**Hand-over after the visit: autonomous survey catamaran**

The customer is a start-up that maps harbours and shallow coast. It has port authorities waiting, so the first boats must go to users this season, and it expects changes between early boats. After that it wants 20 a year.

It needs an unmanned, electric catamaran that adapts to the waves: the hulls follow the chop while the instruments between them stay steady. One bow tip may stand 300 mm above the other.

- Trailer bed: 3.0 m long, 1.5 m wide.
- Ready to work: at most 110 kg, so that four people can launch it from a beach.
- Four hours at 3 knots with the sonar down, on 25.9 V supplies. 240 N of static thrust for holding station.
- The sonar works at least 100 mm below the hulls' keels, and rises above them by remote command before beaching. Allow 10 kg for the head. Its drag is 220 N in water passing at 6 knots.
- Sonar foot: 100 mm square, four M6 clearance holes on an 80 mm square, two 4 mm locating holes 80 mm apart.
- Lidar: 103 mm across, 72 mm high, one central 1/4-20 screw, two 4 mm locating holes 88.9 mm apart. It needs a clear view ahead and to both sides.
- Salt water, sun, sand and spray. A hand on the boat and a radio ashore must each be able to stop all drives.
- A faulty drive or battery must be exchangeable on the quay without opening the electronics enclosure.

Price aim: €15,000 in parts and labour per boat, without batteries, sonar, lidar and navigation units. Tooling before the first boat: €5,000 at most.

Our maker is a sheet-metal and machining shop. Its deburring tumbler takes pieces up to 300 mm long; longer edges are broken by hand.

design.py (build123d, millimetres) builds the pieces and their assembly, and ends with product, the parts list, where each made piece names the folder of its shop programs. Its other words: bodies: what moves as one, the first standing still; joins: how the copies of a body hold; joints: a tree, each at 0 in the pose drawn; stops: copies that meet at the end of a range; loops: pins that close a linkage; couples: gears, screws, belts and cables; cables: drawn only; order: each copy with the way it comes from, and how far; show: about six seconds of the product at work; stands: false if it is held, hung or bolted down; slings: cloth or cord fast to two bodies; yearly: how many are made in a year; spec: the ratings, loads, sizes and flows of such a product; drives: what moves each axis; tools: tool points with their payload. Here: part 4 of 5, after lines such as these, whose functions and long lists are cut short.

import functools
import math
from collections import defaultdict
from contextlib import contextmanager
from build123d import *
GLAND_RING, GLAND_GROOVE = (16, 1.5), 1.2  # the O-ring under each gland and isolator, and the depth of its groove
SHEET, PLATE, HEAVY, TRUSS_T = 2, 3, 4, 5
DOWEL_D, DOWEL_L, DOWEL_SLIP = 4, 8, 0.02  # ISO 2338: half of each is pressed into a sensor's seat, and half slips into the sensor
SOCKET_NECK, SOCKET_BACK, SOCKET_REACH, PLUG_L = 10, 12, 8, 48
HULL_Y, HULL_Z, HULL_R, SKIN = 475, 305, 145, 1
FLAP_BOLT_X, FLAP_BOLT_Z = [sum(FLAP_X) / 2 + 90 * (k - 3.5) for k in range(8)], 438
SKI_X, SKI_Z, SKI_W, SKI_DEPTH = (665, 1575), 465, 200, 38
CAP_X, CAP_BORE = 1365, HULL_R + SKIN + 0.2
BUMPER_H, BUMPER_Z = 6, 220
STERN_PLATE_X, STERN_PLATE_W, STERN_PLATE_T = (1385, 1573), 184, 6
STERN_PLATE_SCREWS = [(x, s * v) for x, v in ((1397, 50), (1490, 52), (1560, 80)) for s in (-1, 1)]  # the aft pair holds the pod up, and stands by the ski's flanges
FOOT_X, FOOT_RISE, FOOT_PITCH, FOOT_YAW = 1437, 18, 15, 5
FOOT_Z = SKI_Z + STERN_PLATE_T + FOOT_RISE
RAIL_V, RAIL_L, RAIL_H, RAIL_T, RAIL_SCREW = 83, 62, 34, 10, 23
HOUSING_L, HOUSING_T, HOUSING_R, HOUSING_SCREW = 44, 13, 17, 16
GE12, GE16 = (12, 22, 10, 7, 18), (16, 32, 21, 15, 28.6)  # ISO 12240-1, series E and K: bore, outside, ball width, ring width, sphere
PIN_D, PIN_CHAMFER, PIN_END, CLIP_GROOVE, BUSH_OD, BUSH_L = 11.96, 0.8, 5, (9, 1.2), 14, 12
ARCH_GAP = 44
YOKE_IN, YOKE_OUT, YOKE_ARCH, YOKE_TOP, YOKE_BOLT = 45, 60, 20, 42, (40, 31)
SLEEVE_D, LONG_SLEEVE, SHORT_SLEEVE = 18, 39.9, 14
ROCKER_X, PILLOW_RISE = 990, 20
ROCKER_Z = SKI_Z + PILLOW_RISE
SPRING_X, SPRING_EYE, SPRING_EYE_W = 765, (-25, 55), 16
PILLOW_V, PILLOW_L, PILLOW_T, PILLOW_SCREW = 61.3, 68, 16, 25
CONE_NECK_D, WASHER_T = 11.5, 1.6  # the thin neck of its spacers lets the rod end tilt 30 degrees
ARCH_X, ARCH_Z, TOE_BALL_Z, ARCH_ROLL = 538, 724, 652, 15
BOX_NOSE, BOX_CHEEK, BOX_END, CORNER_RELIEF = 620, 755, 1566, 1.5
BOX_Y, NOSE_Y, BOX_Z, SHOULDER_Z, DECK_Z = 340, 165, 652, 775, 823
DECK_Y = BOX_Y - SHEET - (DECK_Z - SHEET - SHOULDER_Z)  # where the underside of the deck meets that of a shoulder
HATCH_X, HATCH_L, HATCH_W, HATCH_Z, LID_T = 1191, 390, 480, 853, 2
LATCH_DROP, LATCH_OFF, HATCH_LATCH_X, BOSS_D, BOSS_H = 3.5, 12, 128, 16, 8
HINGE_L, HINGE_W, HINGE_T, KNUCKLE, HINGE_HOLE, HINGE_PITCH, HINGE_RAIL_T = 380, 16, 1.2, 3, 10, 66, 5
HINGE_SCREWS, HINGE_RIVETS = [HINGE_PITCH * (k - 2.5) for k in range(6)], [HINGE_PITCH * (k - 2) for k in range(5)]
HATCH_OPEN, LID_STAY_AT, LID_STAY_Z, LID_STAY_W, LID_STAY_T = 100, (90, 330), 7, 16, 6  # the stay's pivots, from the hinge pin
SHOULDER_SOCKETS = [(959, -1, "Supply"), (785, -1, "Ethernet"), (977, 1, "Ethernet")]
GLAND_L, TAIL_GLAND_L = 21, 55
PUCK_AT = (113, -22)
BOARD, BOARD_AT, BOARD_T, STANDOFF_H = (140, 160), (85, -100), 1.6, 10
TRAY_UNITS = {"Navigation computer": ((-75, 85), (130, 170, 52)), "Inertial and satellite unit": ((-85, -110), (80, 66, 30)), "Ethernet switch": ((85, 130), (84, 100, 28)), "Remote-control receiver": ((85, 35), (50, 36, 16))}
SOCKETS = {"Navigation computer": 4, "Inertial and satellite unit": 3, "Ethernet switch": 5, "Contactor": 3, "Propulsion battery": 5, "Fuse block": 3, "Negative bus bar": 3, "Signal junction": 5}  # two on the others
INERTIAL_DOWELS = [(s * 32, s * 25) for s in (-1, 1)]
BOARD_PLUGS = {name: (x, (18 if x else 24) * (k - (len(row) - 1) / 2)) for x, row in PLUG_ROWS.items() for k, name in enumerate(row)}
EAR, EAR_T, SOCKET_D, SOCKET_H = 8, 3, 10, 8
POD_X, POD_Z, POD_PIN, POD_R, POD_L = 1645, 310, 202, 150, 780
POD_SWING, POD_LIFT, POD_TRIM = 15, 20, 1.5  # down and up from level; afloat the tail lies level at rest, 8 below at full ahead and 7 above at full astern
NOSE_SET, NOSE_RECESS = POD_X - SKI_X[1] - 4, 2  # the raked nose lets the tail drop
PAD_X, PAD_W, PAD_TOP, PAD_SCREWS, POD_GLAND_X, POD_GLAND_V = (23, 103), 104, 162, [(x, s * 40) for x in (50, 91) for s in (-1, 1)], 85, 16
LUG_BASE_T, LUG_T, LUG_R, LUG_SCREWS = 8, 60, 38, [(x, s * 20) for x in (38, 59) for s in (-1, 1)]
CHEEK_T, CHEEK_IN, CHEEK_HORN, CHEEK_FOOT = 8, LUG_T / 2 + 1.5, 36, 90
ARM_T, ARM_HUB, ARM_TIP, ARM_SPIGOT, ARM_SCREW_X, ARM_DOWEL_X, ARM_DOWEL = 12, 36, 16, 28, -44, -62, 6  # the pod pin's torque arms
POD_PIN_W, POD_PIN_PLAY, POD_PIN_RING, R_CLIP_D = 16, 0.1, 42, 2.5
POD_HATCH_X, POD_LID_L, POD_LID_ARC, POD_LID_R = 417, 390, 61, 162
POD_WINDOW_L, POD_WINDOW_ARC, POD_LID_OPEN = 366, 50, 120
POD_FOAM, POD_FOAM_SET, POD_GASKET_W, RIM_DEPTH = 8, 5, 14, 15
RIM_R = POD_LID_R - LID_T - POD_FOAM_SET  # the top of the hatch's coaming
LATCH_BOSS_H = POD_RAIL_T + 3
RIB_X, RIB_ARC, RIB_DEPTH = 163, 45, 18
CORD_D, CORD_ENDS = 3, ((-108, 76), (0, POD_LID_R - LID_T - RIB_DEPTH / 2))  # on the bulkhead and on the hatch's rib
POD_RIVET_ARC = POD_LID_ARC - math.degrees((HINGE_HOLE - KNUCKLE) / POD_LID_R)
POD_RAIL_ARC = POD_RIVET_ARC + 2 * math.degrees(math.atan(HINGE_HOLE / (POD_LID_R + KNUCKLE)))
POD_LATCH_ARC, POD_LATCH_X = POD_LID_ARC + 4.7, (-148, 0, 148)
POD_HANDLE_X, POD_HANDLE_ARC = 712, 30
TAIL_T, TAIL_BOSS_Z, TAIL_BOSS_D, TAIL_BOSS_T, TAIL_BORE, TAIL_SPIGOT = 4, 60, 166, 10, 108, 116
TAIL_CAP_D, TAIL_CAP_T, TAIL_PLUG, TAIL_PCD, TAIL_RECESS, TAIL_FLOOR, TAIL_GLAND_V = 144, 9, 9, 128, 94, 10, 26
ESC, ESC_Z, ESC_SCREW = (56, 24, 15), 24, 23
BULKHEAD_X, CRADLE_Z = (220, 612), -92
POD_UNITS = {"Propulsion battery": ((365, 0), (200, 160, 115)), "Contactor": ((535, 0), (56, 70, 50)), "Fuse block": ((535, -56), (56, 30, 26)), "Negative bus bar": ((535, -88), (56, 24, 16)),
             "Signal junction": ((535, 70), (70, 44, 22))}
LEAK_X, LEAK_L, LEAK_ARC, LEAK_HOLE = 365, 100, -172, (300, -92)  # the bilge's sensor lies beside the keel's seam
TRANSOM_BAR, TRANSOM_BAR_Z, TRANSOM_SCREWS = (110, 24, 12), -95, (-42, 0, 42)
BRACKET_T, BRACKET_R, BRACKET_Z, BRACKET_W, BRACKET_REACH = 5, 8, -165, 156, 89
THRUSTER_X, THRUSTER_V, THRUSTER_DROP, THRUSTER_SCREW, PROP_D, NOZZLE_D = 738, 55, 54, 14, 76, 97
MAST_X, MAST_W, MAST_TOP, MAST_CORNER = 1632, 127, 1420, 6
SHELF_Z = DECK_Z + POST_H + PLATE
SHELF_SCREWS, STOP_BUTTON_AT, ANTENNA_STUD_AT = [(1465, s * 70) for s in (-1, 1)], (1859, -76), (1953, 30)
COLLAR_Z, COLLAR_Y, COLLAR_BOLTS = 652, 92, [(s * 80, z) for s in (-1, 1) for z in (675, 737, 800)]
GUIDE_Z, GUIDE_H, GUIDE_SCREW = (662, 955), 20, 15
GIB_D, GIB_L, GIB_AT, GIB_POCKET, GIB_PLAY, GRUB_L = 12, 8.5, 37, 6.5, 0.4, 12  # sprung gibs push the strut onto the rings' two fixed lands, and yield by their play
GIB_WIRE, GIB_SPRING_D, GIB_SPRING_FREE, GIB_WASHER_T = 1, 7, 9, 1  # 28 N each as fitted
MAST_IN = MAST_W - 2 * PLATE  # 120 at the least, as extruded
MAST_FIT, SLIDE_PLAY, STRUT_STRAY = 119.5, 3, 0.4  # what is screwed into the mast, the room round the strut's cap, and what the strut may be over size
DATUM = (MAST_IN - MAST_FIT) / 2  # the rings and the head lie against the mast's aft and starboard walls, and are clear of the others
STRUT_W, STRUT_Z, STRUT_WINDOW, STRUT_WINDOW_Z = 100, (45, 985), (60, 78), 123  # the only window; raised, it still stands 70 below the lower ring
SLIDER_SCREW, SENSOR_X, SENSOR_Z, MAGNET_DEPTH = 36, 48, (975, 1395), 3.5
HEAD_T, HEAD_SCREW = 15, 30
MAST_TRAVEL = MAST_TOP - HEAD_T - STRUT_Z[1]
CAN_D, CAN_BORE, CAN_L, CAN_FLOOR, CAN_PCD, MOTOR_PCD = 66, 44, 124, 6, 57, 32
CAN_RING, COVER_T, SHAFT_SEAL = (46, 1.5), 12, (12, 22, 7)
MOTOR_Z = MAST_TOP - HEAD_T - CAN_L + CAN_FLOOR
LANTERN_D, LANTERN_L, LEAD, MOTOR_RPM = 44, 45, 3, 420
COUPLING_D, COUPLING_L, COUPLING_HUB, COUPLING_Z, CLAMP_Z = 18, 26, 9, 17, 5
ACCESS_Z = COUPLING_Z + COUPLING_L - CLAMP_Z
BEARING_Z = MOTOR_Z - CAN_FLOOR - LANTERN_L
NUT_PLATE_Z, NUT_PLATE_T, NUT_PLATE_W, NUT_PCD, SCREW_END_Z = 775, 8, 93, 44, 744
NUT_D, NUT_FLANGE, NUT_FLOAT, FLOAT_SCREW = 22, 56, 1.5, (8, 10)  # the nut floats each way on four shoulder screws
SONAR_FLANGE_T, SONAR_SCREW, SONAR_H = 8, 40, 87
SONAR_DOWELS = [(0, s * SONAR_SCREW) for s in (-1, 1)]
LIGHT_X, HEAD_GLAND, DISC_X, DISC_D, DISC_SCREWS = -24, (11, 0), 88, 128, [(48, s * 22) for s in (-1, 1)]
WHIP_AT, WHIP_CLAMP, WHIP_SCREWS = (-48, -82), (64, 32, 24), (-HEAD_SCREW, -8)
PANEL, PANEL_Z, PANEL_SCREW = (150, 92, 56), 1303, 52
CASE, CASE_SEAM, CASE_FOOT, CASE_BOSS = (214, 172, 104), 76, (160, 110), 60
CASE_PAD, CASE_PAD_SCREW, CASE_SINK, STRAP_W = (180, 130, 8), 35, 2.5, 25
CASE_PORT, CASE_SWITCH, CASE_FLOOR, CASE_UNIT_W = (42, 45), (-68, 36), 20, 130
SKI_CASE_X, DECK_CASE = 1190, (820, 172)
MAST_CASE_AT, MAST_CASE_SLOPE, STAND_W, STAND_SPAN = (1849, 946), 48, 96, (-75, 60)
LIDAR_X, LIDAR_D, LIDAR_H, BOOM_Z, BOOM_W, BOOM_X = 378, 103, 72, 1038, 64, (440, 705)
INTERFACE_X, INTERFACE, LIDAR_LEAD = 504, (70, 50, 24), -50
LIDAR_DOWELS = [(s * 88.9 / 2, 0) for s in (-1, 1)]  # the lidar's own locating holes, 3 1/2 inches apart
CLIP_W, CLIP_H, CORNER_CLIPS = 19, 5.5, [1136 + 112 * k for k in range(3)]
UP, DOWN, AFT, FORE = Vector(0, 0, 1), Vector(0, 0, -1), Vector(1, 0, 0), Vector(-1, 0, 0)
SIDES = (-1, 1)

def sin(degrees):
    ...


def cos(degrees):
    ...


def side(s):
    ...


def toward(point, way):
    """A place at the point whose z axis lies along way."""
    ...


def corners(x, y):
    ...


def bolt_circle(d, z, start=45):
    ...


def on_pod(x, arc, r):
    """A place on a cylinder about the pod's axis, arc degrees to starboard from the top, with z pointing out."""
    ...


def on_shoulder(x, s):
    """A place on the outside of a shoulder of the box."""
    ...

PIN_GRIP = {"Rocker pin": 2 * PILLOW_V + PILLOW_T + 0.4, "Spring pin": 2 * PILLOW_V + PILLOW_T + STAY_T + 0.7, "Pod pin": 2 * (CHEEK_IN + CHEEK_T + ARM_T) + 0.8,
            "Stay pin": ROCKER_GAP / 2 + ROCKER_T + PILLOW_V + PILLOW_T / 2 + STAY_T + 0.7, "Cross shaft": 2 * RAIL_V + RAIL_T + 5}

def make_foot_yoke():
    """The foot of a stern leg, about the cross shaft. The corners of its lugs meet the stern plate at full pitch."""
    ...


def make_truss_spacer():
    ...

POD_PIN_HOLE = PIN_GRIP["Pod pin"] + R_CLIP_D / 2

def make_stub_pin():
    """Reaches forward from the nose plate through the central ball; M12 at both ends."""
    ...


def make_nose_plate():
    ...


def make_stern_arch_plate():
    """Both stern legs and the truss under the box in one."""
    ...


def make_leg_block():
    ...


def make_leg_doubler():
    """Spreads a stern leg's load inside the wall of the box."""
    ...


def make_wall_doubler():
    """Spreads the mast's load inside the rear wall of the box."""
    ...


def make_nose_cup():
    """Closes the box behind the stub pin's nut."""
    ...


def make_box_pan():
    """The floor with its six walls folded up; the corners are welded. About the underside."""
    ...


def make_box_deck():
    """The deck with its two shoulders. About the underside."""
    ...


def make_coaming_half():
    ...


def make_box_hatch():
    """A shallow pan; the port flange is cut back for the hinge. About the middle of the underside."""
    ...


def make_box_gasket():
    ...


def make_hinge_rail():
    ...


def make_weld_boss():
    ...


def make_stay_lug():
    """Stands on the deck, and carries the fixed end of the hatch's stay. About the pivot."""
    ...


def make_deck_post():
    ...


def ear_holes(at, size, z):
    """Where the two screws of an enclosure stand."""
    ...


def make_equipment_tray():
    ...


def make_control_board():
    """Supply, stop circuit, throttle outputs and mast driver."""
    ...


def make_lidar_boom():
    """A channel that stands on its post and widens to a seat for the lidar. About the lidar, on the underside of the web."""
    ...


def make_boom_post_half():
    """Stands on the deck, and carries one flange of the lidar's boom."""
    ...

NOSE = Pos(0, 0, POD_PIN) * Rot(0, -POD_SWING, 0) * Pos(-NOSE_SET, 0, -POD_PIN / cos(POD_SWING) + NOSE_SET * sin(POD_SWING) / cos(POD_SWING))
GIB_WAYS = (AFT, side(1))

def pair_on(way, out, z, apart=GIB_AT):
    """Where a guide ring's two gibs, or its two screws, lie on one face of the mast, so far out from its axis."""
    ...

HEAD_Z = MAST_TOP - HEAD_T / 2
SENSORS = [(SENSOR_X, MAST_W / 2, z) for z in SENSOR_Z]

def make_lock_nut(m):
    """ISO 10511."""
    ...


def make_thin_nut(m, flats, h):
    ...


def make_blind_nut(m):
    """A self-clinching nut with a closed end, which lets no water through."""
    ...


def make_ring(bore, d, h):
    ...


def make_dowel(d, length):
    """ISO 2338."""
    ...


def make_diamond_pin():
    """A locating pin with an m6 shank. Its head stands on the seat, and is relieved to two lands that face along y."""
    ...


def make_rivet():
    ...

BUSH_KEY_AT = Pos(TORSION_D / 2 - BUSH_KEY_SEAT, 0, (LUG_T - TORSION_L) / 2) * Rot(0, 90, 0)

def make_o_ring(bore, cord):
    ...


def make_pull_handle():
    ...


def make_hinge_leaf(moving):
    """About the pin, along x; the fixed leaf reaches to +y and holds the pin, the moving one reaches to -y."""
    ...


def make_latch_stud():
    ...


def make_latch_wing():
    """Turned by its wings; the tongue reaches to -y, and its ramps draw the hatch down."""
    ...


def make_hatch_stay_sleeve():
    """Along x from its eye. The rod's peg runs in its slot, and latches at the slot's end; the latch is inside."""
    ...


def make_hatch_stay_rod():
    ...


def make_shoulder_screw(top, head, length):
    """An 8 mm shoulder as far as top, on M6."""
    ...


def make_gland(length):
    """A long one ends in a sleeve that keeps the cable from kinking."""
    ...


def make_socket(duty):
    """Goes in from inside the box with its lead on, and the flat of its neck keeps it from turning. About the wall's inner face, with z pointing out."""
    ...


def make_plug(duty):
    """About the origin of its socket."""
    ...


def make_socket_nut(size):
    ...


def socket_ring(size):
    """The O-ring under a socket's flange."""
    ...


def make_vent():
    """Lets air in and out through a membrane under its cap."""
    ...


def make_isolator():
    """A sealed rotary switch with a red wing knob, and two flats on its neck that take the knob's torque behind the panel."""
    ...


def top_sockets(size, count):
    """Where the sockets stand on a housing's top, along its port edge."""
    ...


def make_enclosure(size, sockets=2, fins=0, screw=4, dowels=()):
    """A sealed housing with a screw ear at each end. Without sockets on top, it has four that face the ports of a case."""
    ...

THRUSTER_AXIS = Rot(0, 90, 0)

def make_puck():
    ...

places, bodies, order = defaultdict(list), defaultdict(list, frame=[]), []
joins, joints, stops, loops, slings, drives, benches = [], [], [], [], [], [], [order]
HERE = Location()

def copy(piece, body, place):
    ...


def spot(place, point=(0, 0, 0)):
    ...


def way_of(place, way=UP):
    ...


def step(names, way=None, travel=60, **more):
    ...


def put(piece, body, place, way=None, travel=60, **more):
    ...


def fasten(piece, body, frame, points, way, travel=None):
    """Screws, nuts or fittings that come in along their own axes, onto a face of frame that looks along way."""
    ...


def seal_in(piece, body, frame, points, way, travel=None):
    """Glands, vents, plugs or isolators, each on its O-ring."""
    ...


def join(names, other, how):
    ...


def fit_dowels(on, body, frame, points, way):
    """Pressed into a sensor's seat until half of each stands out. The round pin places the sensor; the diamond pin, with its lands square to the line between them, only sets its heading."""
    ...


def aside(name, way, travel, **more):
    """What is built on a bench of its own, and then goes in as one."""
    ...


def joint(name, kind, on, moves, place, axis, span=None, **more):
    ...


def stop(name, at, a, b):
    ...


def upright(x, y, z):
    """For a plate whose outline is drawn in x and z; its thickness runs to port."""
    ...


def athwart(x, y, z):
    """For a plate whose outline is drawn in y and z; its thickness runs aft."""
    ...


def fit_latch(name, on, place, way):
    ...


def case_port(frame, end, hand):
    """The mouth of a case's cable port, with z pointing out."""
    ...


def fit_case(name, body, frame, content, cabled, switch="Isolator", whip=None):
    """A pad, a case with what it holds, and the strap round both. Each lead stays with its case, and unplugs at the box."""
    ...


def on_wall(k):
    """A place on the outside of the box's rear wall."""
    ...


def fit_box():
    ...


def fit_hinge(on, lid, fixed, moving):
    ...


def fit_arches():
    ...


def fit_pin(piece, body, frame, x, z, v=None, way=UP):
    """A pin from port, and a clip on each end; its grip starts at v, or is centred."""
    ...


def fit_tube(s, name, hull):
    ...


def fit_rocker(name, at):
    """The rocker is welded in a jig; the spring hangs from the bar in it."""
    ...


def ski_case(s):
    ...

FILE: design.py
def fit_hull(s, name):
    hull, at = f"{name} hull", Pos(0, s * HULL_Y, 0)
    top, foot, under = at * Pos(0, 0, SKI_Z), at * Pos(FOOT_X, 0, FOOT_Z), at * Pos(0, 0, SKI_Z - PLATE)
    with aside(hull, DOWN, 200):
        ski = put("Ski", hull, top)
        for t in SIDES:
            join(fasten("Clinch nut M6", hull, at, [(x, t * (SKI_W / 2 - PLATE), FLAP_BOLT_Z) for x in FLAP_BOLT_X], side(-t), 10), ski, "press")
        join(fasten("Clinch nut M6", hull, under, STERN_PLATE_SCREWS[:4], DOWN), ski, "press")
        with aside(f"{name} doubler", DOWN, 60):
            doubler = put("Ski doubler", hull, under * Pos(STERN_PLATE_SCREWS[4][0], 0, 0))
            join(fasten("Clinch nut M6", hull, under * Pos(0, 0, -PLATE), STERN_PLATE_SCREWS[4:], DOWN), doubler, "press")
        join(doubler, ski, "weld")  # tacked at its fore edge, away from the bending
        join(fasten("Clinch nut M5", hull, under, [(SKI_CASE_X + t * CASE_PAD_SCREW, 0) for t in SIDES], DOWN), ski, "press")
        ring = put("Cap ring", hull, at * Pos(CAP_X, 0, HULL_Z), DOWN)
        join([ski, put("Cap plate", hull, at * athwart(SKI_X[1] - PLATE, 0, HULL_Z), AFT)], ring, "weld")
        bumper = put("Bumper", hull, at * toward((SKI_X[1], 0, BUMPER_Z), FORE), AFT)
        join(bumper, ring.replace("ring", "plate"), "glue")
        for x in (SPRING_X, ROCKER_X):
            for t in SIDES:
                block = put("Pillow block", hull, at * upright(x, t * PILLOW_V, ROCKER_Z), UP)
                join(fasten("Bush", hull, at, [(x, t * (PILLOW_V - PILLOW_T / 2), ROCKER_Z)], side(-t)), block, "press")
            fasten("Button screw M6x16", hull, under * Pos(x, 0, 0), corners(PILLOW_SCREW, PILLOW_V), DOWN)
        with aside(f"{name} stern plate", UP, 30):
            plate = put("Stern plate", hull, at * Pos(FOOT_X, 0, SKI_Z))
            cheeks = [put("Hinge cheek", hull, at * upright(POD_X, t * (CHEEK_IN + CHEEK_T / 2) + CHEEK_T / 2, POD_Z + POD_PIN), UP) for t in SIDES]
            join(cheeks, plate, "weld")
            for t, cheek in zip(SIDES, cheeks):  # the arms are bedded in barrier compound, which parts them from the aluminium
                face = at * toward((POD_X, t * (CHEEK_IN + CHEEK_T), POD_Z + POD_PIN), side(t))
                put("Torque arm", hull, face, side(t), 20)
                join(fasten("Dowel pin 6x20", hull, face, [(ARM_DOWEL_X, 0, -CHEEK_T)], UP), cheek, "press")
                fasten("Sunk screw M6x20", hull, face, [(ARM_SCREW_X, 0, ARM_T)], UP)
            housing = put("Ball housing", hull, foot * upright(0, 0, 0), UP)
            step([seat := copy("Foot bearing ring", hull, foot * upright(0, 0, 0)), copy("Foot bearing ball", f"{name} ball", foot * upright(0, 0, 0))], side(-1), 25)
            join(seat, housing, "press")
            put("Foot retaining ring", hull, foot * upright(0, -GE12[3] / 2, 0), side(-1), 20)
            for t in SIDES:  # on a slave pin, which the cross shaft pushes out
                put("Long sleeve", "frame", foot * toward((0, t * (YOKE_IN - LONG_SLEEVE), 0), side(t)), side(t), 20)
            step([copy("Guide rail", hull, foot * upright(0, t * RAIL_V, 0)) for t in SIDES], UP)
            fasten("Sunk screw M5x16", hull, top * Pos(FOOT_X, 0, 0), corners(RAIL_SCREW, RAIL_V) + [(t * HOUSING_SCREW, 0) for t in SIDES], DOWN)
        fasten("Button screw M6x16", hull, top * Pos(0, 0, STERN_PLATE_T), STERN_PLATE_SCREWS[:4], UP)
        fasten("Button screw M6x20", hull, top * Pos(0, 0, STERN_PLATE_T), STERN_PLATE_SCREWS[4:], UP)
        for t in SIDES:
            fasten("Slide block", f"{name} ball", foot, [(0, t * (YOKE_OUT + 0.2), 0)], side(t), 40)
        fit_tube(s, name, hull)
        for t in SIDES:
            fasten("Flap washer", hull, at, [(x, t * (SKI_W / 2 + SKIN), FLAP_BOLT_Z) for x in FLAP_BOLT_X], side(t))
            fasten("Button screw M6x12", hull, at, [(x, t * (SKI_W / 2 + SKIN + 1.6), FLAP_BOLT_Z) for x in FLAP_BOLT_X], side(t))
        fit_rocker(name, at)

    for t in SIDES:
        put("Washer M8", "arch", at * toward((ARCH_X + t * (ARCH_GAP / 2 - WASHER_T), 0, TOE_BALL_Z), (t, 0, 0)), side(s), 50)
    fit_pin("Cross shaft", "frame", foot, 0, 0)
    fasten("Set screw M5x16", "frame", foot, [(16 + PIN_D / 2, (YOKE_IN + YOKE_OUT) / 2, 0)], AFT)
    fasten("Cap screw M8x65", "arch", at, [(ARCH_X + ARCH_GAP / 2 + TRUSS_T, 0, TOE_BALL_Z)], AFT)
    fasten("Lock nut M8", "arch", at, [(ARCH_X - ARCH_GAP / 2 - TRUSS_T, 0, TOE_BALL_Z)], FORE)  # tightened to 8 N m, as it clamps through the cone spacers' thin necks
    fit_case(f"{name} battery case", hull, ski_case(s), "Hotel battery", [(-s, -1)])
    joint(f"{name} pitch", "hinge", "frame", f"{name} ball", foot, side(1), [-FOOT_PITCH, FOOT_PITCH])
    joint(f"{name} yaw", "hinge", f"{name} ball", hull, foot, UP, [-FOOT_YAW, FOOT_YAW])
    return bumper, cheeks[0]


def pod_place(s):
    return Pos(POD_X, s * HULL_Y, POD_Z + POD_PIN) * Rot(0, -POD_TRIM, 0) * Pos(0, 0, -POD_PIN)


def fit_pod(s, name, bumper, cheek):
    pod, at = f"{name} pod", pod_place(s)
    up, aft, fore = way_of(at), way_of(at, AFT), way_of(at, FORE)
    tail, round_about = at * athwart(POD_L, 0, TAIL_BOSS_Z), Rot(0, 0, 90 + 90 * s)

    def around(x, arc, r):
        """On the shell; a positive arc is inboard, and so is +y."""
        return at * on_pod(x, -s * arc, r) * round_about

    with aside(pod, AFT, 120):
        shell = put("Pod shell", pod, at)
        post, eye = ((-s * y, z) for y, z in CORD_ENDS)
        with aside(f"{name} bulkhead", fore, 340):
            first = put("Pod bulkhead", pod, at * athwart(BULKHEAD_X[0], 0, 0))
            join(fasten("Deck post", pod, at, [(BULKHEAD_X[0] + SHEET, *post)], AFT), first, "weld")
        with aside(f"{name} cradle", aft, 600):
            cradle = put("Battery cradle", pod, at * Pos(0, 0, CRADLE_Z))
            ears = [p for where, size in POD_UNITS.values() for p in ear_holes(where, size, CRADLE_Z - PLATE)]
            join(fasten("Clinch nut M5", pod, at, ears, DOWN), cradle, "press")
        second = put("Pod bulkhead", pod, at * athwart(BULKHEAD_X[1], 0, 0), aft, 200)
        nose = put("Pod nose", pod, at * NOSE * athwart(NOSE_RECESS, 0, (NOSE_RECESS + PLATE / 2) * sin(POD_SWING) / cos(POD_SWING) * -1) * Rot(0, 0, 90), fore)
        with aside(f"{name} transom", aft, 60):
            plate = put("Tail plate", pod, at * athwart(POD_L - TAIL_T, 0, 0))
            join([put("Tail boss", pod, tail, aft), put("Transom bar", pod, at * athwart(POD_L, 0, TRANSOM_BAR_Z), aft)], plate, "weld")
        rail = around(POD_HATCH_X, POD_RAIL_ARC, POD_LID_R)
        spots = [around(POD_HATCH_X + x, -POD_LATCH_ARC, POD_R) for x in POD_LATCH_X] + [around(POD_HANDLE_X, t * POD_HANDLE_ARC, POD_R) for t in SIDES]
        with aside(f"{name} coaming", up, 50):  # welded on an arched jig, which stays in while the shell is drawn to it, and sets the hinge's rail and the latches' bosses from its rim
            rim = [put("Pod coaming side", pod, at * on_pod(POD_HATCH_X, t * POD_WINDOW_ARC, RIM_R) * upright(0, -t * PLATE / 2, -RIM_DEPTH / 2), up, 30) for t in SIDES]
            for t in SIDES:
                join(rim[:2], end := put("Pod coaming end", pod, at * athwart(POD_HATCH_X + t * (POD_WINDOW_L - PLATE) / 2, 0, 0), way_of(at, AFT * t), 20), "weld")
                rim.append(end)
        outside = [put("Pod pad", pod, at, up), put("Pod hinge rail", pod, rail, way_of(rail))] + [put(piece, pod, p, way_of(p)) for piece, p in zip(["Latch boss"] * 3 + ["Weld boss"] * 2, spots)]
        join([first, second, cradle, nose, plate, *rim, *outside], shell, "weld")

        base_at, pin = at * Pos(0, 0, PAD_TOP), at * Pos(0, 0, POD_PIN)
        seal_in("Pod gland", pod, base_at, [(POD_GLAND_X, -s * POD_GLAND_V, 0)], UP)
        seal_in("Vent", pod, base_at, [(POD_GLAND_X, s * POD_GLAND_V, 0)], UP)
        with aside(f"{name} lug", up, 30):
            base = put("Lug base", pod, base_at)
            lug = put("Hinge lug", pod, pin * upright(0, 0, 0), up)
            fasten("Sunk screw M6x20", pod, base_at, LUG_SCREWS, DOWN)
            # The bush's keyseat stands 5 degrees off its square, so that it is slack with the tail 5 degrees down; the pin goes in and out with the pod held there.
            with aside(f"{name} bush", side(-1), 80):
                step([bush := copy("Torsion sleeve", pod, pin * upright(0, 0, 0)), copy("Torsion core", f"{name} hull", upright(*pin.position))])
                put("Bush key", pod, pin * upright(0, 0, 0) * BUSH_KEY_AT, aft, 15)
            join(bush, lug, "press")
        fasten("Cap screw M6x16", pod, base_at * Pos(0, 0, LUG_BASE_T), PAD_SCREWS, UP)
        put("Pod handle", pod, at * Pos(POD_HANDLE_X, 0, 0), up)
        for p in spots[3:]:
            fasten("Button screw M6x12", pod, p, [(0, 0, BOSS_H + 5)], UP)
        cord_x = POD_HATCH_X - RIB_X + PLATE / 2
        put("Button screw M6x12", pod, at * toward((cord_x + CORD_D, *post), AFT), path=[way_of(at, move) for move in (AFT * 24, side(-s) * 80, UP * 150)])
        put("Grommet", pod, at * Pos(*LEAK_HOLE, CRADLE_Z), up, 260)
        join(put("Leak sensor", pod, at * on_pod(LEAK_X, LEAK_ARC, 0), up, 330), shell, "glue")
        for piece, (where, size) in POD_UNITS.items():
            put(piece, pod, at * Pos(*where, CRADLE_Z), up, 260)
            fasten("Cap screw M5x10", pod, at, ear_holes(where, size, CRADLE_Z + EAR_T), UP)

        with aside(f"{name} tail cap", aft, 50):
            put("Tail cap", pod, tail * Pos(0, 0, TAIL_BOSS_T))
            put("O-ring", pod, tail * Pos(0, 0, TAIL_BOSS_T - 4.4), fore, 20)
            inner = tail * Pos(0, 0, TAIL_BOSS_T + TAIL_CAP_T - TAIL_FLOOR)
            fasten("Speed controller", pod, inner, [(0, t * ESC_Z) for t in SIDES], DOWN)
            fasten("Cap screw M3x20", pod, inner * Pos(0, 0, -ESC[2]), corners(ESC_SCREW, ESC_Z), DOWN)
            seal_in("Tail gland", pod, tail, [(t * TAIL_GLAND_V, 0, TAIL_BOSS_T + TAIL_CAP_T) for t in SIDES], UP)
        fasten("Sunk screw M5x16", pod, tail, bolt_circle(TAIL_PCD, TAIL_BOSS_T + TAIL_CAP_T), UP)

        with aside(f"{name} thrusters", aft, 200):
            bracket = put("Thruster bracket", pod, at * Pos(0, 0, BRACKET_Z))
            join(put("Skeg", pod, at * upright(0, 0, 0), fore, 110), bracket, "weld")
            for t, word in zip(SIDES, ("left", "right")):
                axis, prop = at * Pos(THRUSTER_X, t * THRUSTER_V, BRACKET_Z - THRUSTER_DROP) * THRUSTER_AXIS, f"{name} {word} propeller"
                step(unit := [copy("Thruster", pod, axis), copy("Propeller", prop, axis)], way_of(at, DOWN))
                joint(prop, "hinge", pod, prop, axis, UP)
                drives.append({"joint": prop, "by": unit, "rated": 0.63, "peak": 0.9, "speed": 6 * 3600})
            fasten("Cap screw M5x14", pod, at * Pos(THRUSTER_X, 0, BRACKET_Z + BRACKET_T), corners(THRUSTER_SCREW, THRUSTER_V), UP)
        leg = at * Pos(POD_L + TRANSOM_BAR[2] + BRACKET_T, 0, TRANSOM_BAR_Z)
        fasten("Button screw M6x16", pod, leg, [(0, v, 0) for v in TRANSOM_SCREWS[::2]], AFT)
        fasten("Anode", pod, leg, [(0, 0, 0)], AFT)
        fasten("Cap screw M6x25", pod, leg, [(12, 0, 0)], AFT)

        lid, fixed = f"{name} hatch", rail * Pos(0, -HINGE_HOLE, KNUCKLE)
        with aside(lid, up, 40):
            hatch = put("Pod hatch", lid, at * Pos(POD_HATCH_X, 0, 0) * round_about)
            join([put("Hatch rib", lid, at * athwart(POD_HATCH_X + t * RIB_X, 0, 0), way_of(at, DOWN)) for t in SIDES], hatch, "weld")
            join(put("Pod gasket", lid, at * Pos(POD_HATCH_X, 0, 0), way_of(at, DOWN)), hatch, "glue")
            fasten("Button screw M6x16", lid, at, [(cord_x + CORD_D, *eye)], AFT)
            fasten("Lock nut M6", lid, at, [(cord_x - PLATE, *eye)], FORE)
            fit_hinge(pod, lid, fixed, around(POD_HATCH_X, POD_RIVET_ARC, POD_LID_R) * Pos(0, HINGE_HOLE, KNUCKLE))
        fasten("Button screw M3x5", pod, rail, [(x, 0, HINGE_T) for x in HINGE_SCREWS], UP)
        slings.append([put("Check cord", pod, at * Pos(cord_x + CORD_D / 2, 0, 0) * round_about * athwart(0, 0, 0), in_place="tied"), pod, lid])
        latches = [f"{name} latch {k}" for k in (1, 2, 3)]
        for latch, p in zip(latches, spots):
            fit_latch(latch, pod, p * Pos(0, 0, LATCH_BOSS_H) * Rot(0, 0, 180), way_of(p))
        joint(lid, "hinge", pod, lid, fixed, FORE, [0, POD_LID_OPEN], after=dict.fromkeys(latches, 180), holds_by="hand")
    shoulder = Plane(pin.position - side(s) * PIN_GRIP["Pod pin"] / 2, x_dir=side(s), z_dir=AFT).location
    key = put("Pod pin", f"{name} hull", shoulder, side(-s), 135)
    fasten("Grub screw", f"{name} hull", Pos(pin.position), [((POD_PIN_W - POD_PIN_PLAY) / 2 + GRUB_L, t * (CHEEK_IN + CHEEK_T + ARM_T / 2), 0) for t in SIDES], AFT)
    join(put("R-clip", f"{name} hull", upright(*spot(shoulder, (POD_PIN_HOLE, 0, 0))), FORE, 40), key, "clamp")
    joint(pod, "hinge", f"{name} hull", pod, pin, side(1), [POD_TRIM - POD_LIFT, POD_TRIM + POD_SWING], holds_by="load")  # it floats on the waves against the rubber bush, which takes the thrust's 53 N m
    stop(pod, POD_TRIM + POD_SWING, nose, bumper)
    stop(pod, POD_TRIM - POD_LIFT, base, cheek)


MAST = Pos(MAST_X, 0, 0)
MAST_CASE = Pos(MAST_CASE_AT[0], 0, MAST_CASE_AT[1]) * Rot(0, -MAST_CASE_SLOPE, 0)


def fit_mast():
    with aside("mast", AFT, 200):
        shelf = put("Shelf", "frame", MAST * Pos(0, 0, SHELF_Z - PLATE))
        collar, upper = put("Mast collar", "frame", MAST, DOWN), put("Upper mast", "frame", MAST, UP)
        with aside("case stand", UP, 30):
            stand = put("Case stand", "frame", MAST_CASE * Pos(0, 0, -PLATE))
            join(fasten("Clinch nut M5", "frame", MAST_CASE, [(s * CASE_PAD_SCREW, 0, -PLATE) for s in SIDES], DOWN), stand, "press")
        join([collar, upper, stand], shelf, "weld")
        for z, way, travel in zip(GUIDE_Z, (DOWN, UP), (40, MAST_TOP - SHELF_Z)):
            with aside(f"guide at {z}", way, travel):
                landing = put("Guide ring", "frame", MAST * Pos(0, 0, z))
                for face in GIB_WAYS:
                    for piece, out in (("Gib", 0), ("Gib spring", GIB_L - GIB_POCKET), ("Gib washer", GIB_L + GIB_PLAY)):
                        fasten(piece, "frame", MAST, pair_on(face, STRUT_W / 2 + out, z), face)
        for face in GIB_WAYS:
            fasten("Button screw M4x12", "frame", MAST, [p for z in GUIDE_Z for p in pair_on(face, MAST_W / 2, z, GUIDE_SCREW)], face)
    fasten("Button screw M6x16", "frame", HERE, [(BOX_END + PLATE, y, z) for y, z in COLLAR_BOLTS], AFT)
    fasten("Button screw M6x12", "frame", Pos(0, 0, SHELF_Z), SHELF_SCREWS, UP)

    top, motor, bearing = MAST * Pos(0, 0, MAST_TOP), MAST * Pos(0, 0, MOTOR_Z), MAST * Pos(0, 0, BEARING_Z)
    with aside("lift", UP, MAST_TOP):
        strut = put("Sonar strut", "strut", MAST)
        join([put("Nut plate", "strut", MAST * Pos(0, 0, NUT_PLATE_Z), UP, 220), flange := put("Sonar flange", "strut", MAST * Pos(0, 0, STRUT_Z[0]), DOWN)], strut, "weld")
        level = STRUT_Z[1] - GUIDE_H / 2
        slider = put("Strut slider", "strut", MAST * Pos(0, 0, level), UP)
        for t in SIDES:
            fasten("Cap screw M4x16", "strut", MAST, [(s * SLIDER_SCREW, t * (STRUT_W / 2 + 5), level) for s in SIDES], side(t))
            fasten("Lock nut M4", "strut", MAST, [(s * SLIDER_SCREW, t * (STRUT_W / 2 - PLATE), level) for s in SIDES], side(-t))
        join(fasten("Magnet", "strut", MAST, [(SENSOR_X, (MAST_IN - SLIDE_PLAY) / 2 - MAGNET_DEPTH, level)], side(1)), slider, "press")  # the mast's wall keeps it in
        with aside("drive", UP, 260):
            put("Motor can", "frame", motor)
            step(unit := [copy("Gear motor", "frame", motor), copy("Motor shaft", "lead screw", motor)], UP, 150)
            put("Lantern", "frame", bearing, DOWN)  # both its faces are bedded in flange sealant
            with aside("screw", DOWN, 60):
                step([screw := copy("Lead screw", "lead screw", bearing), nut := copy("Lead nut", "strut", MAST * Pos(0, 0, NUT_PLATE_Z + NUT_PLATE_T))])
                with aside("cover", UP, 60):
                    cover = put("Bearing cover", "frame", bearing)
                    join(put("Shaft seal", "frame", bearing * Pos(0, 0, -COVER_T), DOWN, 20), cover, "press")
                step([copy("Bearing inner ring", "lead screw", bearing), copy("Bearing outer ring", "frame", bearing)], UP)
                put("Lock nut M8", "lead screw", bearing * Pos(0, 0, 7), UP)
                coupling = put("Coupling", "lead screw", bearing * Pos(0, 0, COUPLING_Z), UP)
            join([screw, unit[1]], coupling, "clamp")
            fasten("Cap screw M4x70", "frame", bearing, bolt_circle(MOTOR_PCD, -COVER_T), DOWN)
            fasten("Grub screw", "frame", bearing, [(LANTERN_D / 2, 0, ACCESS_Z)], AFT)
            put("Can seal", "frame", top * Pos(0, 0, -HEAD_T - GLAND_GROOVE / 2), UP, 20)
            head = put("Mast head", "frame", top, UP)
            fasten("Cap screw M4x25", "frame", top, bolt_circle(CAN_PCD, 0), UP)
        fasten("Washer M8", "strut", MAST, bolt_circle(NUT_PCD, NUT_PLATE_Z + NUT_PLATE_T - FLOAT_SCREW[1] + WASHER_T), DOWN)
        fasten("Float screw", "strut", MAST, bolt_circle(NUT_PCD, NUT_PLATE_Z + NUT_PLATE_T), DOWN)  # by a bit on an 800 mm bar, through the strut's foot
    for face in GIB_WAYS:  # each screw is run in until its gib stands solid, backed off by the play, and locked
        for piece, out in (("Grub screw", STRUT_W / 2 + GIB_L + GIB_PLAY + GIB_WASHER_T + GRUB_L), ("Grub nut", MAST_W / 2)):
            fasten(piece, "frame", MAST, [p for z in GUIDE_Z for p in pair_on(face, out, z)], face)
    put("Head shim", "frame", MAST * upright(0, DATUM - MAST_FIT / 2, HEAD_Z), UP, 25)
    put("Whip clamp", "frame", top * Pos(*WHIP_AT, 0), side(-1))
    fasten("Cap screw M5x45", "frame", MAST, [(x, -MAST_W / 2 - WHIP_CLAMP[1], HEAD_Z) for x in WHIP_SCREWS], side(-1))
    fasten("Button screw M5x12", "frame", MAST, [(HEAD_SCREW, -MAST_W / 2, HEAD_Z)], side(-1))
    fasten("Button screw M5x12", "frame", MAST, [(s * HEAD_SCREW, MAST_W / 2, HEAD_Z) for s in SIDES], side(1))
    fasten("Whip antenna", "frame", top, [WHIP_AT], UP, 50)
    seal_in("Gland", "frame", top, [HEAD_GLAND], UP)
    step([copy(piece, "frame", top * Pos(LIGHT_X, 0, 0)) for piece in ("Light post", "Light lens", "Light cap")], UP)
    put("Ground plane", "frame", top * Pos(DISC_X, 0, 0), UP)
    fasten("Button screw M4x12", "frame", top * Pos(0, 0, PLATE), DISC_SCREWS, UP)
    put("Panel antenna", "frame", MAST * toward((-MAST_W / 2, 0, PANEL_Z), FORE), FORE)
    fasten("Button screw M3x6", "frame", MAST, [(-MAST_W / 2 - EAR_T, s * PANEL_SCREW, PANEL_Z) for s in SIDES], FORE)
    fasten("Proximity switch", "frame", MAST, SENSORS, side(1))
    keel = MAST * Pos(0, 0, STRUT_Z[0] - SONAR_FLANGE_T)
    fit_dowels(flange, "strut", keel, SONAR_DOWELS, DOWN)
    put("Sonar head", "strut", keel, DOWN)
    fasten("Cap screw M6x14", "strut", keel * Pos(0, 0, -6), corners(SONAR_SCREW, SONAR_SCREW), DOWN)

    button = Pos(*STOP_BUTTON_AT, SHELF_Z)
    step(pair := [copy("Stop switch", "frame", button), copy("Stop button", "stop button", button)], UP, 45)
    fasten("Stop switch nut", "frame", button, [(0, 0, -PLATE)], DOWN, 50)
    fasten("Cap screw M8x35", "frame", Pos(*ANTENNA_STUD_AT, SHELF_Z), [(0, 0, -PLATE)], DOWN)
    fasten("Lock nut M8", "frame", Pos(*ANTENNA_STUD_AT, SHELF_Z), [(0, 0, 0)], UP, 45)
    joint("stop button", "slide", "frame", "stop button", button, DOWN, [0, 5], holds_by=pair)

    joint("mast", "slide", "frame", "strut", MAST * Pos(0, 0, GUIDE_Z[1]), UP, [0, MAST_TRAVEL])
    joint("lead screw", "hinge", "frame", "lead screw", bearing, UP)
    stop("mast", 0, slider, landing)
    stop("mast", MAST_TRAVEL, slider, head)
    # The driver's 2.7 A give 0.76 N m, which is 470 N on a 3 mm lead at 30%; the gibs' friction takes 90 N of it. The screw locks itself, with a lead angle of 5 degrees; the gearbox's drag backs it up.
    drives.append({"joint": "mast", "by": unit, "rated": 400, "peak": 470, "speed": LEAD * MOTOR_RPM / 60})
    return [{"follows": "lead screw", "drive": "mast", "ratio": -360 / LEAD, "between": [screw, nut], "unit": True}]


COMPUTER_CASE, RADIO_CASE, SONAR_CASE = *(Pos(DECK_CASE[0], s * DECK_CASE[1], DECK_Z) for s in SIDES), MAST_CASE * Rot(0, 0, 90)
LIDAR = Pos(LIDAR_X, 0, BOOM_Z) * Rot(0, 0, LIDAR_LEAD)


def fit_payload():
    boom = Pos(0, 0, BOOM_Z)
    fit_dowels("Lidar boom-1", "frame", LIDAR, LIDAR_DOWELS, UP)
    step([copy(piece, "frame", LIDAR) for piece in ("Lidar base", "Lidar window", "Lidar cap")], UP)
    fasten("Tripod screw", "frame", boom, [(LIDAR_X, 0, -HEAVY)], DOWN)
    put("Lidar interface", "frame", boom * Pos(INTERFACE_X, 0, 0), UP)
    fasten("Cap screw M4x8", "frame", boom, ear_holes((INTERFACE_X, 0), INTERFACE, EAR_T), UP)
    fit_case("computer case", "frame", COMPUTER_CASE, "Lidar computer", [(-1, -1), (-1, 1), (1, -1)], "Gland")
    fit_case("radio case", "frame", RADIO_CASE, "Data radio", [(1, -1)], whip=(-1, 1))
    fit_case("sonar case", "frame", SONAR_CASE, "Sonar processor", [(-1, 1), (1, -1), (1, 1)])


fit_box()
fit_arches()
for s, name in zip(SIDES, ("port", "starboard")):
    fit_pod(s, name, *fit_hull(s, name))
couples = fit_mast()
fit_payload()

# ---------------------------------------------------------------- cables
#
# Hotel rail, 25.9 V, 6.5 A at most: a 10 Ah pack in each ski case, through its isolator, "port pack" and "starboard pack" on the board, a 10 A fuse each, the main switch and a 10 A main fuse.
#   A suppressor diode behind the fuses clamps surges, and blows the fuse of a pack that is wired the wrong way round.
#   Each outlet has its own fuse: computer (0.8 A on 2 A), inertial unit (on 0.5 A), Ethernet switch with the radio (0.4 A on 1 A), lidar case with the lidar (0.7 A on 2 A),
#   sonar case with the head (1.2 A on 3 A), light and limit switches (on 0.5 A each).
#   Mast motor: a 4 A fuse, a relay and the board's DRV8871, limited to 2.7 A and cooled by ground pours on both faces, through "mast motor". The two limit switches come back to "upper limit" and "lower limit".
#   On the board, plugs of different duty are of different families or sizes. At the box's skin each duty has a size or a coding of its own, as CONNECTORS lists them:
#   a pack's plug fits only a pack's socket, and a pod's only a pod's. The three "Supply" sockets are all fused 25.9 V outlets.
#   The whip's and the satellite puck's leads are 50 ohm coaxial cable, and pass the wall by an N and a TNC bulkhead jack.
# Logic rail, 5 V, 0.2 A: a 0.5 A fuse and a step-down module on the board, for its controller and the remote-control receiver.
# Propulsion rails, 25.9 V (29.4 charged), 32 A each: a 30 Ah pack in each pod with its 40 A fuse; plus through the 60 A contactor to the fuse block, minus to the bus bar, on 6 mm2.
#   From there a branch of 2.5 mm2 with its own 20 A fuse runs to each of two 50 V speed controllers, which limit their thrusters to 16 A and 380 W at any pack voltage.
#   A pack is charged in place, at its forward socket under the hatch. The leak sensor in the bilge plugs into the pack, which reports water and switches itself off.
#   "port pod" and "starboard pod" have seven cores: the contactor's coil on a 0.5 A fuse, both throttle signals, a CAN pair and ground. The signal junction shares them out.
#   On the CAN pair the pack reports voltage, current, charge and temperature, and the controllers their speed; it runs on to the computer through "serial".
# Stop circuit, 0.35 A on a 2 A fuse: the drive switch, the stop button and the receiver's kill relay in series feed both contactors' coils and the mast's relay, so any of them cuts all drives.
# Every lead through the box's skin parts at a bulkhead socket, so a pod, a hull, a case or the mast comes off without opening the box.

cables = []


def lead(d, *stations, finish="black rubber"):
    """A cable through stations. Each is a point, or (point, heading); a body's name before them says what they are fixed to."""
    body, marks = "frame", []
    for station in stations:
        if isinstance(station, str):
            body = station
        else:
            marks.append((body, *map(Vector, station)) if len(station) == 2 else (body, Vector(station), None))
    through = []
    for k, (body, point, heading) in enumerate(marks):
        if heading is None:
            heading = (point - marks[k - 1][1]).normalized() + (marks[k + 1][1] - point).normalized()
        through.append([body, [round(v, 1) for v in point], [round(v, 3) + 0 for v in heading.normalized()]])
    cables.append({"d": d, "finish": finish, "through": through})


def out_of(place, z=0):
    """Leaving along a place's z axis."""
    return spot(place, (0, 0, z)), way_of(place)


def into(place, z=0):
    return spot(place, (0, 0, z)), way_of(place, DOWN)


def clipped(on, point, normal, heading):
    """Through a clip that is bonded to a face there."""
    place = Plane(point, x_dir=heading, z_dir=normal).location
    join(put("Cable clip", "frame", place, normal, 15), on, "glue")
    return spot(place, (0, 0, CLIP_H)), heading


def up_the_mast(normal, across, *heights):
    """Through clips on one face."""
    return [clipped("Upper mast-1", Vector(MAST_X, 0, z) + normal * MAST_W / 2 + UP.cross(normal) * across, normal, UP) for z in heights]


def through_wall(d, mouth, *inside):
    """A lead in the box that ends at the back of a bulkhead socket. The one outside starts from that socket's plug."""
    lead(d, *inside, out_of(mouth, -SHEET - SOCKET_BACK))
    return out_of(mouth, PLUG_L)


def plug(name):
    x, y = BOARD_PLUGS[name]
    return Pos(HATCH_X + BOARD_AT[0] + x, BOARD_AT[1] + y, BOX_Z + SHEET + BOSS_H + STANDOFF_H + BOARD_T + 7)


def socket(unit, k, frame=Pos(HATCH_X, 0, BOX_Z + SHEET + BOSS_H + HEAVY)):
    at, size = (TRAY_UNITS | POD_UNITS)[unit]
    return frame * Pos(at) * Pos(top_sockets(size, SOCKETS.get(unit, 2))[k])


def hoop(d, start, end, rise=38, body="frame"):
    """Up from one socket and down into another."""
    top = max(start.position.Z, end.position.Z) + rise
    middle, run = (start.position + end.position) / 2, end.position - start.position
    lead(d, body, out_of(start), ((middle.X, middle.Y, top), (run.X, run.Y, 0)), into(end))


def u_turn(start, end):
    """Half a circle that leaves along start's z axis and comes back at the point end."""
    spoke = (start.position - Vector(end)) / 2
    ahead = Vector(way_of(start)) * spoke.length
    return [(start.position + spoke * (cos(a) - 1) + ahead * sin(a), ahead * cos(a) - spoke * sin(a)) for a in range(0, 181, 45)]


def to_wall(start, mouth):
    """From a socket in the box over the tray toward the rear wall."""
    x, y, z = start.position
    return out_of(start), (x + 45, y + (mouth.position.Y - y) / 8, max(z + 45, 735))


def from_wall(d, start, k, *outside, **more):
    """From a socket in the box to one in the rear wall, and on from its plug."""
    lead(d, through_wall(d, on_wall(k), *to_wall(start, on_wall(k))), *outside, **more)


def lay_box():
    for name, unit in (("computer", "Navigation computer"), ("inertial unit", "Inertial and satellite unit"), ("Ethernet switch", "Ethernet switch"), ("receiver", "Remote-control receiver")):
        hoop(5, plug(name), socket(unit, 0))
    hoop(4, plug("serial"), socket("Navigation computer", 1))
    hoop(5, socket("Navigation computer", 2), socket("Inertial and satellite unit", 2))
    hoop(5, socket("Navigation computer", 3), socket("Ethernet switch", 1))
    for name, k in (("main switch", -2), ("drive switch", -1)):
        lead(6, *to_wall(plug(name), on_wall(k)), out_of(on_wall(k), -20))
    puck = Pos(HATCH_X + PUCK_AT[0], PUCK_AT[1], HATCH_Z) * toward((38, 0, 6), AFT)
    from_wall(5, socket("Inertial and satellite unit", 1), 6, (1646, -170, 788), ((1590, -185, 829), FORE), (1490, -215, 829), (1430, -250, 850), "box hatch", (1398, -150, 842), (1400, -50, 852), into(puck))


def lay_hull(s, name):
    hull, pod, at, k = f"{name} hull", f"{name} pod", pod_place(s), 4 + 3 * s
    case = ski_case(s)
    from_wall(7, plug(f"{name} pack"), k + 1, (1652, s * 268, 645), (1595, s * 280, 560), (1440, s * 296, 525), (1295, s * 290, 504), hull, *through_port(case, -s, -1))
    lay_switch(hull, case)

    def on(x, y, z):
        return spot(at, (x, y, z))

    def sockets(unit):
        return [socket(unit, n, at * Pos(0, 0, CRADLE_Z)) for n in range(SOCKETS[unit])]

    (_, leak, report, minus, plus), (coil, feed, switched), fused, bar, signal = map(sockets, POD_UNITS)
    gland = at * Pos(POD_GLAND_X, -s * POD_GLAND_V, PAD_TOP)
    # The pod's lead hangs in a service loop: it is 450 long from plug to gland, which stand 355 apart at full pitch, yaw and droop.
    service_loop = ((1664, s * 318, 650), DOWN), ((1682, s * 356, 552), (0.4, s, 0)), pod, ((1718, s * 426, 628), (0.4, s, 0))
    from_wall(7, plug(pod), k, *service_loop, into(gland, 85), into(gland, -26), on(160, -s * 24, 90), on(260, -s * 30, 78), on(440, 45, 70), into(signal[0], 70), into(signal[0]))
    lead(4, pod, out_of(report), on(400, -42, 68), on(470, 20, 55), into(signal[1], 50), into(signal[1]))
    strip_end = at * on_pod(LEAK_X, LEAK_ARC, POD_R - SHEET - 2) * toward((-LEAK_L / 2, 0, 0), FORE)
    lead(3, pod, out_of(strip_end), on(288, -52, -124), out_of(at * Pos(*LEAK_HOLE, CRADLE_Z - PLATE)), out_of(at * Pos(*LEAK_HOLE, 45)), on(312, -82, 70), into(leak, 14), into(leak))
    hoop(4, signal[2], coil, body=pod)
    hoop(7, plus, feed, body=pod)
    lead(7, pod, *u_turn(switched, spot(fused[0], (0, 0, 24))), into(fused[0]))
    lead(7, pod, out_of(minus), on(455, -82, 86), into(bar[0], 90), into(bar[0]))
    for n, t in enumerate(SIDES):
        face = at * toward((POD_L + TAIL_BOSS_T + TAIL_CAP_T - TAIL_FLOOR - ESC[2], 0, TAIL_BOSS_Z + t * ESC_Z), FORE)
        for d, start, via, y in ((5, fused[2 - n], (-26, 34), 14), (5, bar[2 - n], (-52, 20), 6), (4, signal[4 - n], (36, 30), -3)):
            lead(d, pod, out_of(start), on(605, via[0], via[1] + 12 * t), into(face * Pos(0, y * t, 0), 45), into(face * Pos(0, y * t, 0)))
        gland = at * toward((POD_L + TAIL_BOSS_T + TAIL_CAP_T, t * TAIL_GLAND_V, TAIL_BOSS_Z), AFT)
        nose = at * toward((THRUSTER_X - 38, t * (THRUSTER_V + 20), BRACKET_Z - THRUSTER_DROP), side(t))
        lead(6, pod, *u_turn(face * Pos(0, -16 * t, 0), spot(gland, (0, 0, -TAIL_FLOOR - ESC[2]))), out_of(gland, TAIL_GLAND_L), on(895, t * 62, 36), on(855, t * 120, -40), on(780, t * 135, -135),
             on(705, t * 128, -195), into(nose))


def case_terminal(case):
    """On the end of a case's unit, beside the switch's hole."""
    return case * toward((EAR - CASE_BOSS, -26, CASE_SWITCH[1] - 4), FORE)


def lay_switch(body, case):
    """From a case's isolator to the unit behind it."""
    x, z = CASE_SWITCH
    lead(4, body, *[out_of(case * toward((x, depth - CASE[1] / 2, z), side(1))) for depth in (26, 44)], into(case_terminal(case)))


def through_port(case, end, hand):
    """In at a case's port, to the unit's socket behind it."""
    mouth = case_port(case, end, hand)
    return into(mouth, GLAND_L + 1), into(mouth, CASE_BOSS - CASE[0] / 2)


def lay_deck():
    interface = [Pos(INTERFACE_X, 0, BOOM_Z) * Pos(p) for p in top_sockets(INTERFACE, 2)]
    lead(5, out_of(LIDAR * toward((LIDAR_D / 2 + 14, 0, 9), AFT)), (445, -70, 1065), (466, -44, 1098), into(interface[0]))
    lead(6, out_of(interface[1]), (552, -35, 1102), (625, -92, 1040), (640, -122, 930), *through_port(COMPUTER_CASE, -1, 1))
    aft, fore, starboard = (on_shoulder(x, s) for x, s, _ in SHOULDER_SOCKETS)
    lead(6, through_wall(6, aft, out_of(plug("lidar case")), (1165, -190, 740), (1020, -250, 745)), (966, -376, 892), (974, -318, 945), (986, -242, 908), *through_port(COMPUTER_CASE, 1, -1))
    lead(6, through_wall(6, fore, out_of(socket("Ethernet switch", 2)), (1200, 30, 775), (880, -200, 750)), (755, -366, 876), (690, -320, 880), (655, -250, 870), *through_port(COMPUTER_CASE, -1, -1))
    lead(6, through_wall(6, starboard, out_of(socket("Ethernet switch", 3)), (1200, 170, 770), (1030, 240, 745)), (983, 384, 905), (985, 380, 990), (988, 280, 962), (985, 175, 896), *through_port(RADIO_CASE, 1, -1))
    mouth = case_port(RADIO_CASE, -1, 1)
    lead(4, out_of(mouth, CASE_BOSS - CASE[0] / 2), out_of(mouth, -8))
    lay_switch("frame", RADIO_CASE)
    side_gland = COMPUTER_CASE * toward((CASE_SWITCH[0], 6 - CASE[1] / 2, CASE_SWITCH[1]), side(-1))
    panel = toward((MAST_X - MAST_W / 2 - 24, 0, PANEL_Z - PANEL[0] / 2), DOWN)
    along_deck = [clipped("Box deck-1", (x, 10 - DECK_Y, DECK_Z), UP, AFT) for x in (900, 1100, 1290)]
    lead(5, out_of(case_terminal(COMPUTER_CASE)), out_of(side_gland, -38), out_of(side_gland, 22), (800, -304, 840), *along_deck, (1370, -315, 824), (1440, -345, 795), (1566, -356, 738), (1635, -300, 724), (1695, -180, 735), (1702, -118, 830),
         (1630, -95, 900), (1560, -62, 970), *up_the_mast(FORE, 30, 1068), into(panel))


def lay_mast():
    top = MAST * Pos(0, 0, MAST_TOP)
    from_wall(6, plug("stop button"), 0, (1675, -275, 748), (1770, -160, 740), into(Pos(*STOP_BUTTON_AT, SHELF_Z) * Rot(0, 180, 0), 47))
    from_wall(7, plug("sonar"), 3, (1695, -200, 765), (1815, -135, 838), (1915, -85, 874), (1925, 40, 868), (1870, 155, 885), (1805, 182, 930), *through_port(SONAR_CASE, 1, 1))
    from_wall(6, socket("Ethernet switch", 4), 5, (1646, -135, 742), (1646, -122, 835), (1708, -85, 868), (1745, 20, 866), (1810, 130, 880), (1850, 195, 960), *through_port(SONAR_CASE, 1, -1), finish="yellow rubber")
    lay_switch("frame", SONAR_CASE)
    whip = top * toward((*WHIP_AT, -40), DOWN)
    coil = [((1532 + 23 * cos(a), -74 - a / 24, 1229 + 23 * sin(a)), (-sin(a), -0.1, cos(a))) for a in range(45, 316, 45)]  # the spare length of its lead
    from_wall(6, socket("Remote-control receiver", 1), 4, (1656, -192, 780), (1612, -122, 858), *up_the_mast(side(-1), -47, 935, 1068, 1184), *coil, into(whip))
    motor, head = MAST * Pos(*HEAD_GLAND, MOTOR_Z + 111), top * Pos(HEAD_GLAND)
    from_wall(6, plug("mast motor"), 9, (1650, 142, 788), (1652, 116, 856), *up_the_mast(side(1), -20, 930, 1068, 1303), (1652, 68, 1440), (1648, 32, 1474), into(head, 22), into(motor))
    lower, upper = (into(MAST * toward((x, y + 24, z), side(1))) for x, y, z in SENSORS)
    from_wall(5, plug("lower limit"), 11, (1676, 178, 765), (1682, 122, 880), (1680, 116, 945), lower)
    from_wall(5, plug("upper limit"), 12, (1676, 138, 765), (1696, 114, 880), (1706, 78, 1010), *up_the_mast(AFT, 50, *CORNER_CLIPS), ((1718, 90, 1395), side(1)), ((1699, 108, 1395), FORE), upper)
    from_wall(5, plug("light"), 10, (1648, 180, 788), (1616, 116, 858), *up_the_mast(side(1), 24, 930, 1068, 1303), (1608, 72, 1400), (1608, 64, 1430), into(top * toward((LIGHT_X, 12, 20), side(1))))
    # The sonar's cable leaves by the strut's window, and hangs in a free loop when that is raised.
    lead(6, "strut", out_of(MAST * Pos(0, 0, STRUT_Z[0] - SONAR_FLANGE_T + 16)), ((1625, 48, STRUT_WINDOW_Z), (0, 3, 1)), "frame", ((1590, 105, 370), UP), clipped("Mast collar-1", (1612, MAST_W / 2, 740), side(1), UP),
         (1650, 86, 812), (1730, 40, 795), (1738, -105, 815), (1765, -180, 930), *through_port(SONAR_CASE, -1, 1))


lay_box()
for s, name in zip(SIDES, ("port", "starboard")):
    lay_hull(s, name)
lay_deck()
lay_mast()


# Lifts all that is laid out above, so that the face of the lowered sonar lies on z = 0.
LOWEST = STRUT_Z[0] - SONAR_FLANGE_T - SONAR_H
for spots in places.values():
    spots[:] = [Pos(0, 0, -LOWEST) * place for place in spots]
for entry in joints + loops:
    entry["at"][2] -= LOWEST
for cable in cables:
    for _, point, _ in cable["through"]:
        point[2] -= LOWEST


def copies(piece, shape):
    return [place * shape for place in places[piece]]


if __name__ == "__main__":
    assembly = Compound(children=[
        *copies("Box pan", make_box_pan()),  # Box pan
        *copies("Weld boss", make_weld_boss()),  # Weld boss
        *copies("Blind nut M6", make_blind_nut(6)),  # Blind nut M6
        *copies("Nose cup", make_nose_cup()),  # Nose cup
        *copies("Wall doubler", make_wall_doubler()),  # Wall doubler
        *copies("Leg doubler", make_leg_doubler()),  # Leg doubler
        *copies("Box deck", make_box_deck()),  # Box deck
        *copies("Blind nut M5", make_blind_nut(5)),  # Blind nut M5
        *copies("Coaming half", make_coaming_half()),  # Coaming half
        *copies("Hinge rail", make_hinge_rail()),  # Hinge rail
        *copies("Deck post", make_deck_post()),  # Deck post
        *copies("Stay lug", make_stay_lug()),  # Stay lug
        *copies("Boom post half", make_boom_post_half()),  # Boom post half
        *copies("Lidar boom", make_lidar_boom()),  # Lidar boom
        *copies("Gland seal", make_o_ring(*GLAND_RING)),  # Gland seal
        *copies("Gland", make_gland(GLAND_L)),  # Gland
        *copies("Isolator", make_isolator()),  # Isolator
        *copies("Gland nut", make_thin_nut(16, 19, 2.8)),  # Gland nut
        *copies("Vent", make_vent()),  # Vent
        *copies("Pod socket", make_socket("Pod")),  # Pod socket
        *copies("Pod plug", make_plug("Pod")),  # Pod plug
        *copies("Stop circuit socket", make_socket("Stop circuit")),  # Stop circuit socket
        *copies("Stop circuit plug", make_plug("Stop circuit")),  # Stop circuit plug
        *copies("Supply socket", make_socket("Supply")),  # Supply socket
        *copies("Supply plug", make_plug("Supply")),  # Supply plug
        *copies("Mast motor socket", make_socket("Mast motor")),  # Mast motor socket
        *copies("Mast motor plug", make_plug("Mast motor")),  # Mast motor plug
        *copies("Ethernet socket", make_socket("Ethernet")),  # Ethernet socket
        *copies("Ethernet plug", make_plug("Ethernet")),  # Ethernet plug
        *copies("Pack socket", make_socket("Pack")),  # Pack socket
        *copies("Pack plug", make_plug("Pack")),  # Pack plug
        *copies("Lower limit socket", make_socket("Lower limit")),  # Lower limit socket
        *copies("Lower limit plug", make_plug("Lower limit")),  # Lower limit plug
        *copies("Upper limit socket", make_socket("Upper limit")),  # Upper limit socket
        *copies("Upper limit plug", make_plug("Upper limit")),  # Upper limit plug
        *copies("Whip socket", make_socket("Whip")),  # Whip socket
        *copies("Whip plug", make_plug("Whip")),  # Whip plug
        *copies("Puck socket", make_socket("Puck")),  # Puck socket
        *copies("Puck plug", make_plug("Puck")),  # Puck plug
        *copies("M8 socket seal", make_o_ring(*socket_ring("M8"))),  # M8 socket seal
        *copies("TNC socket seal", make_o_ring(*socket_ring("TNC"))),  # TNC socket seal
        *copies("M8 socket nut", make_socket_nut("M8")),  # M8 socket nut
        *copies("N socket nut", make_socket_nut("N")),  # N socket nut
        *copies("TNC socket nut", make_socket_nut("TNC")),  # TNC socket nut
        *copies("Pull handle", make_pull_handle()),  # Pull handle
        *copies("Leg block", make_leg_block()),  # Leg block
        *copies("Equipment tray", make_equipment_tray()),  # Equipment tray
        *copies("Standoff", make_ring(3, 4.2, STANDOFF_H)),  # Standoff
        *copies("Dowel pin 4x8", make_dowel(DOWEL_D, DOWEL_L)),  # Dowel pin 4x8
        *copies("Diamond pin", make_diamond_pin()),  # Diamond pin
        *copies("Control board", make_control_board()),  # Control board
        *copies("Navigation computer", make_enclosure(TRAY_UNITS["Navigation computer"][1], SOCKETS["Navigation computer"], 12)),  # Navigation computer
        *copies("Inertial and satellite unit", make_enclosure(TRAY_UNITS["Inertial and satellite unit"][1], SOCKETS["Inertial and satellite unit"], dowels=INERTIAL_DOWELS)),  # Inertial and satellite unit
        *copies("Ethernet switch", make_enclosure(TRAY_UNITS["Ethernet switch"][1], SOCKETS["Ethernet switch"])),  # Ethernet switch
        *copies("Remote-control receiver", make_enclosure(TRAY_UNITS["Remote-control receiver"][1])),  # Remote-control receiver
        *copies("Box hatch", make_box_hatch()),  # Box hatch
        *copies("Box gasket", make_box_gasket()),  # Box gasket
        *copies("Hinge fixed leaf", make_hinge_leaf(False)),  # Hinge fixed leaf
        *copies("Hinge moving leaf", make_hinge_leaf(True)),  # Hinge moving leaf
        *copies("Rivet", make_rivet()),  # Rivet
        *copies("Satellite puck", make_puck()),  # Satellite puck
        *copies("Latch stud", make_latch_stud()),  # Latch stud
        *copies("Latch wing", make_latch_wing()),  # Latch wing
        *copies("Hatch stay sleeve", make_hatch_stay_sleeve()),  # Hatch stay sleeve
        *copies("Hatch stay rod", make_hatch_stay_rod()),  # Hatch stay rod
        *copies("Shoulder screw", make_shoulder_screw(LID_STAY_T + 0.2, 4, 6)),  # Shoulder screw
        *copies("Stern arch plate", make_stern_arch_plate()),  # Stern arch plate
        *copies("Truss spacer", make_truss_spacer()),  # Truss spacer
        *copies("Foot yoke", make_foot_yoke()),  # Foot yoke
        *copies("Lock nut M6", make_lock_nut(6)),  # Lock nut M6
        *copies("Nose plate", make_nose_plate()),  # Nose plate
        *copies("Stub pin", make_stub_pin()),  # Stub pin
        *copies("Washer M12", make_ring(13, 24, 2.5)),  # Washer M12
        *copies("Lock nut M12", make_lock_nut(12)),  # Lock nut M12
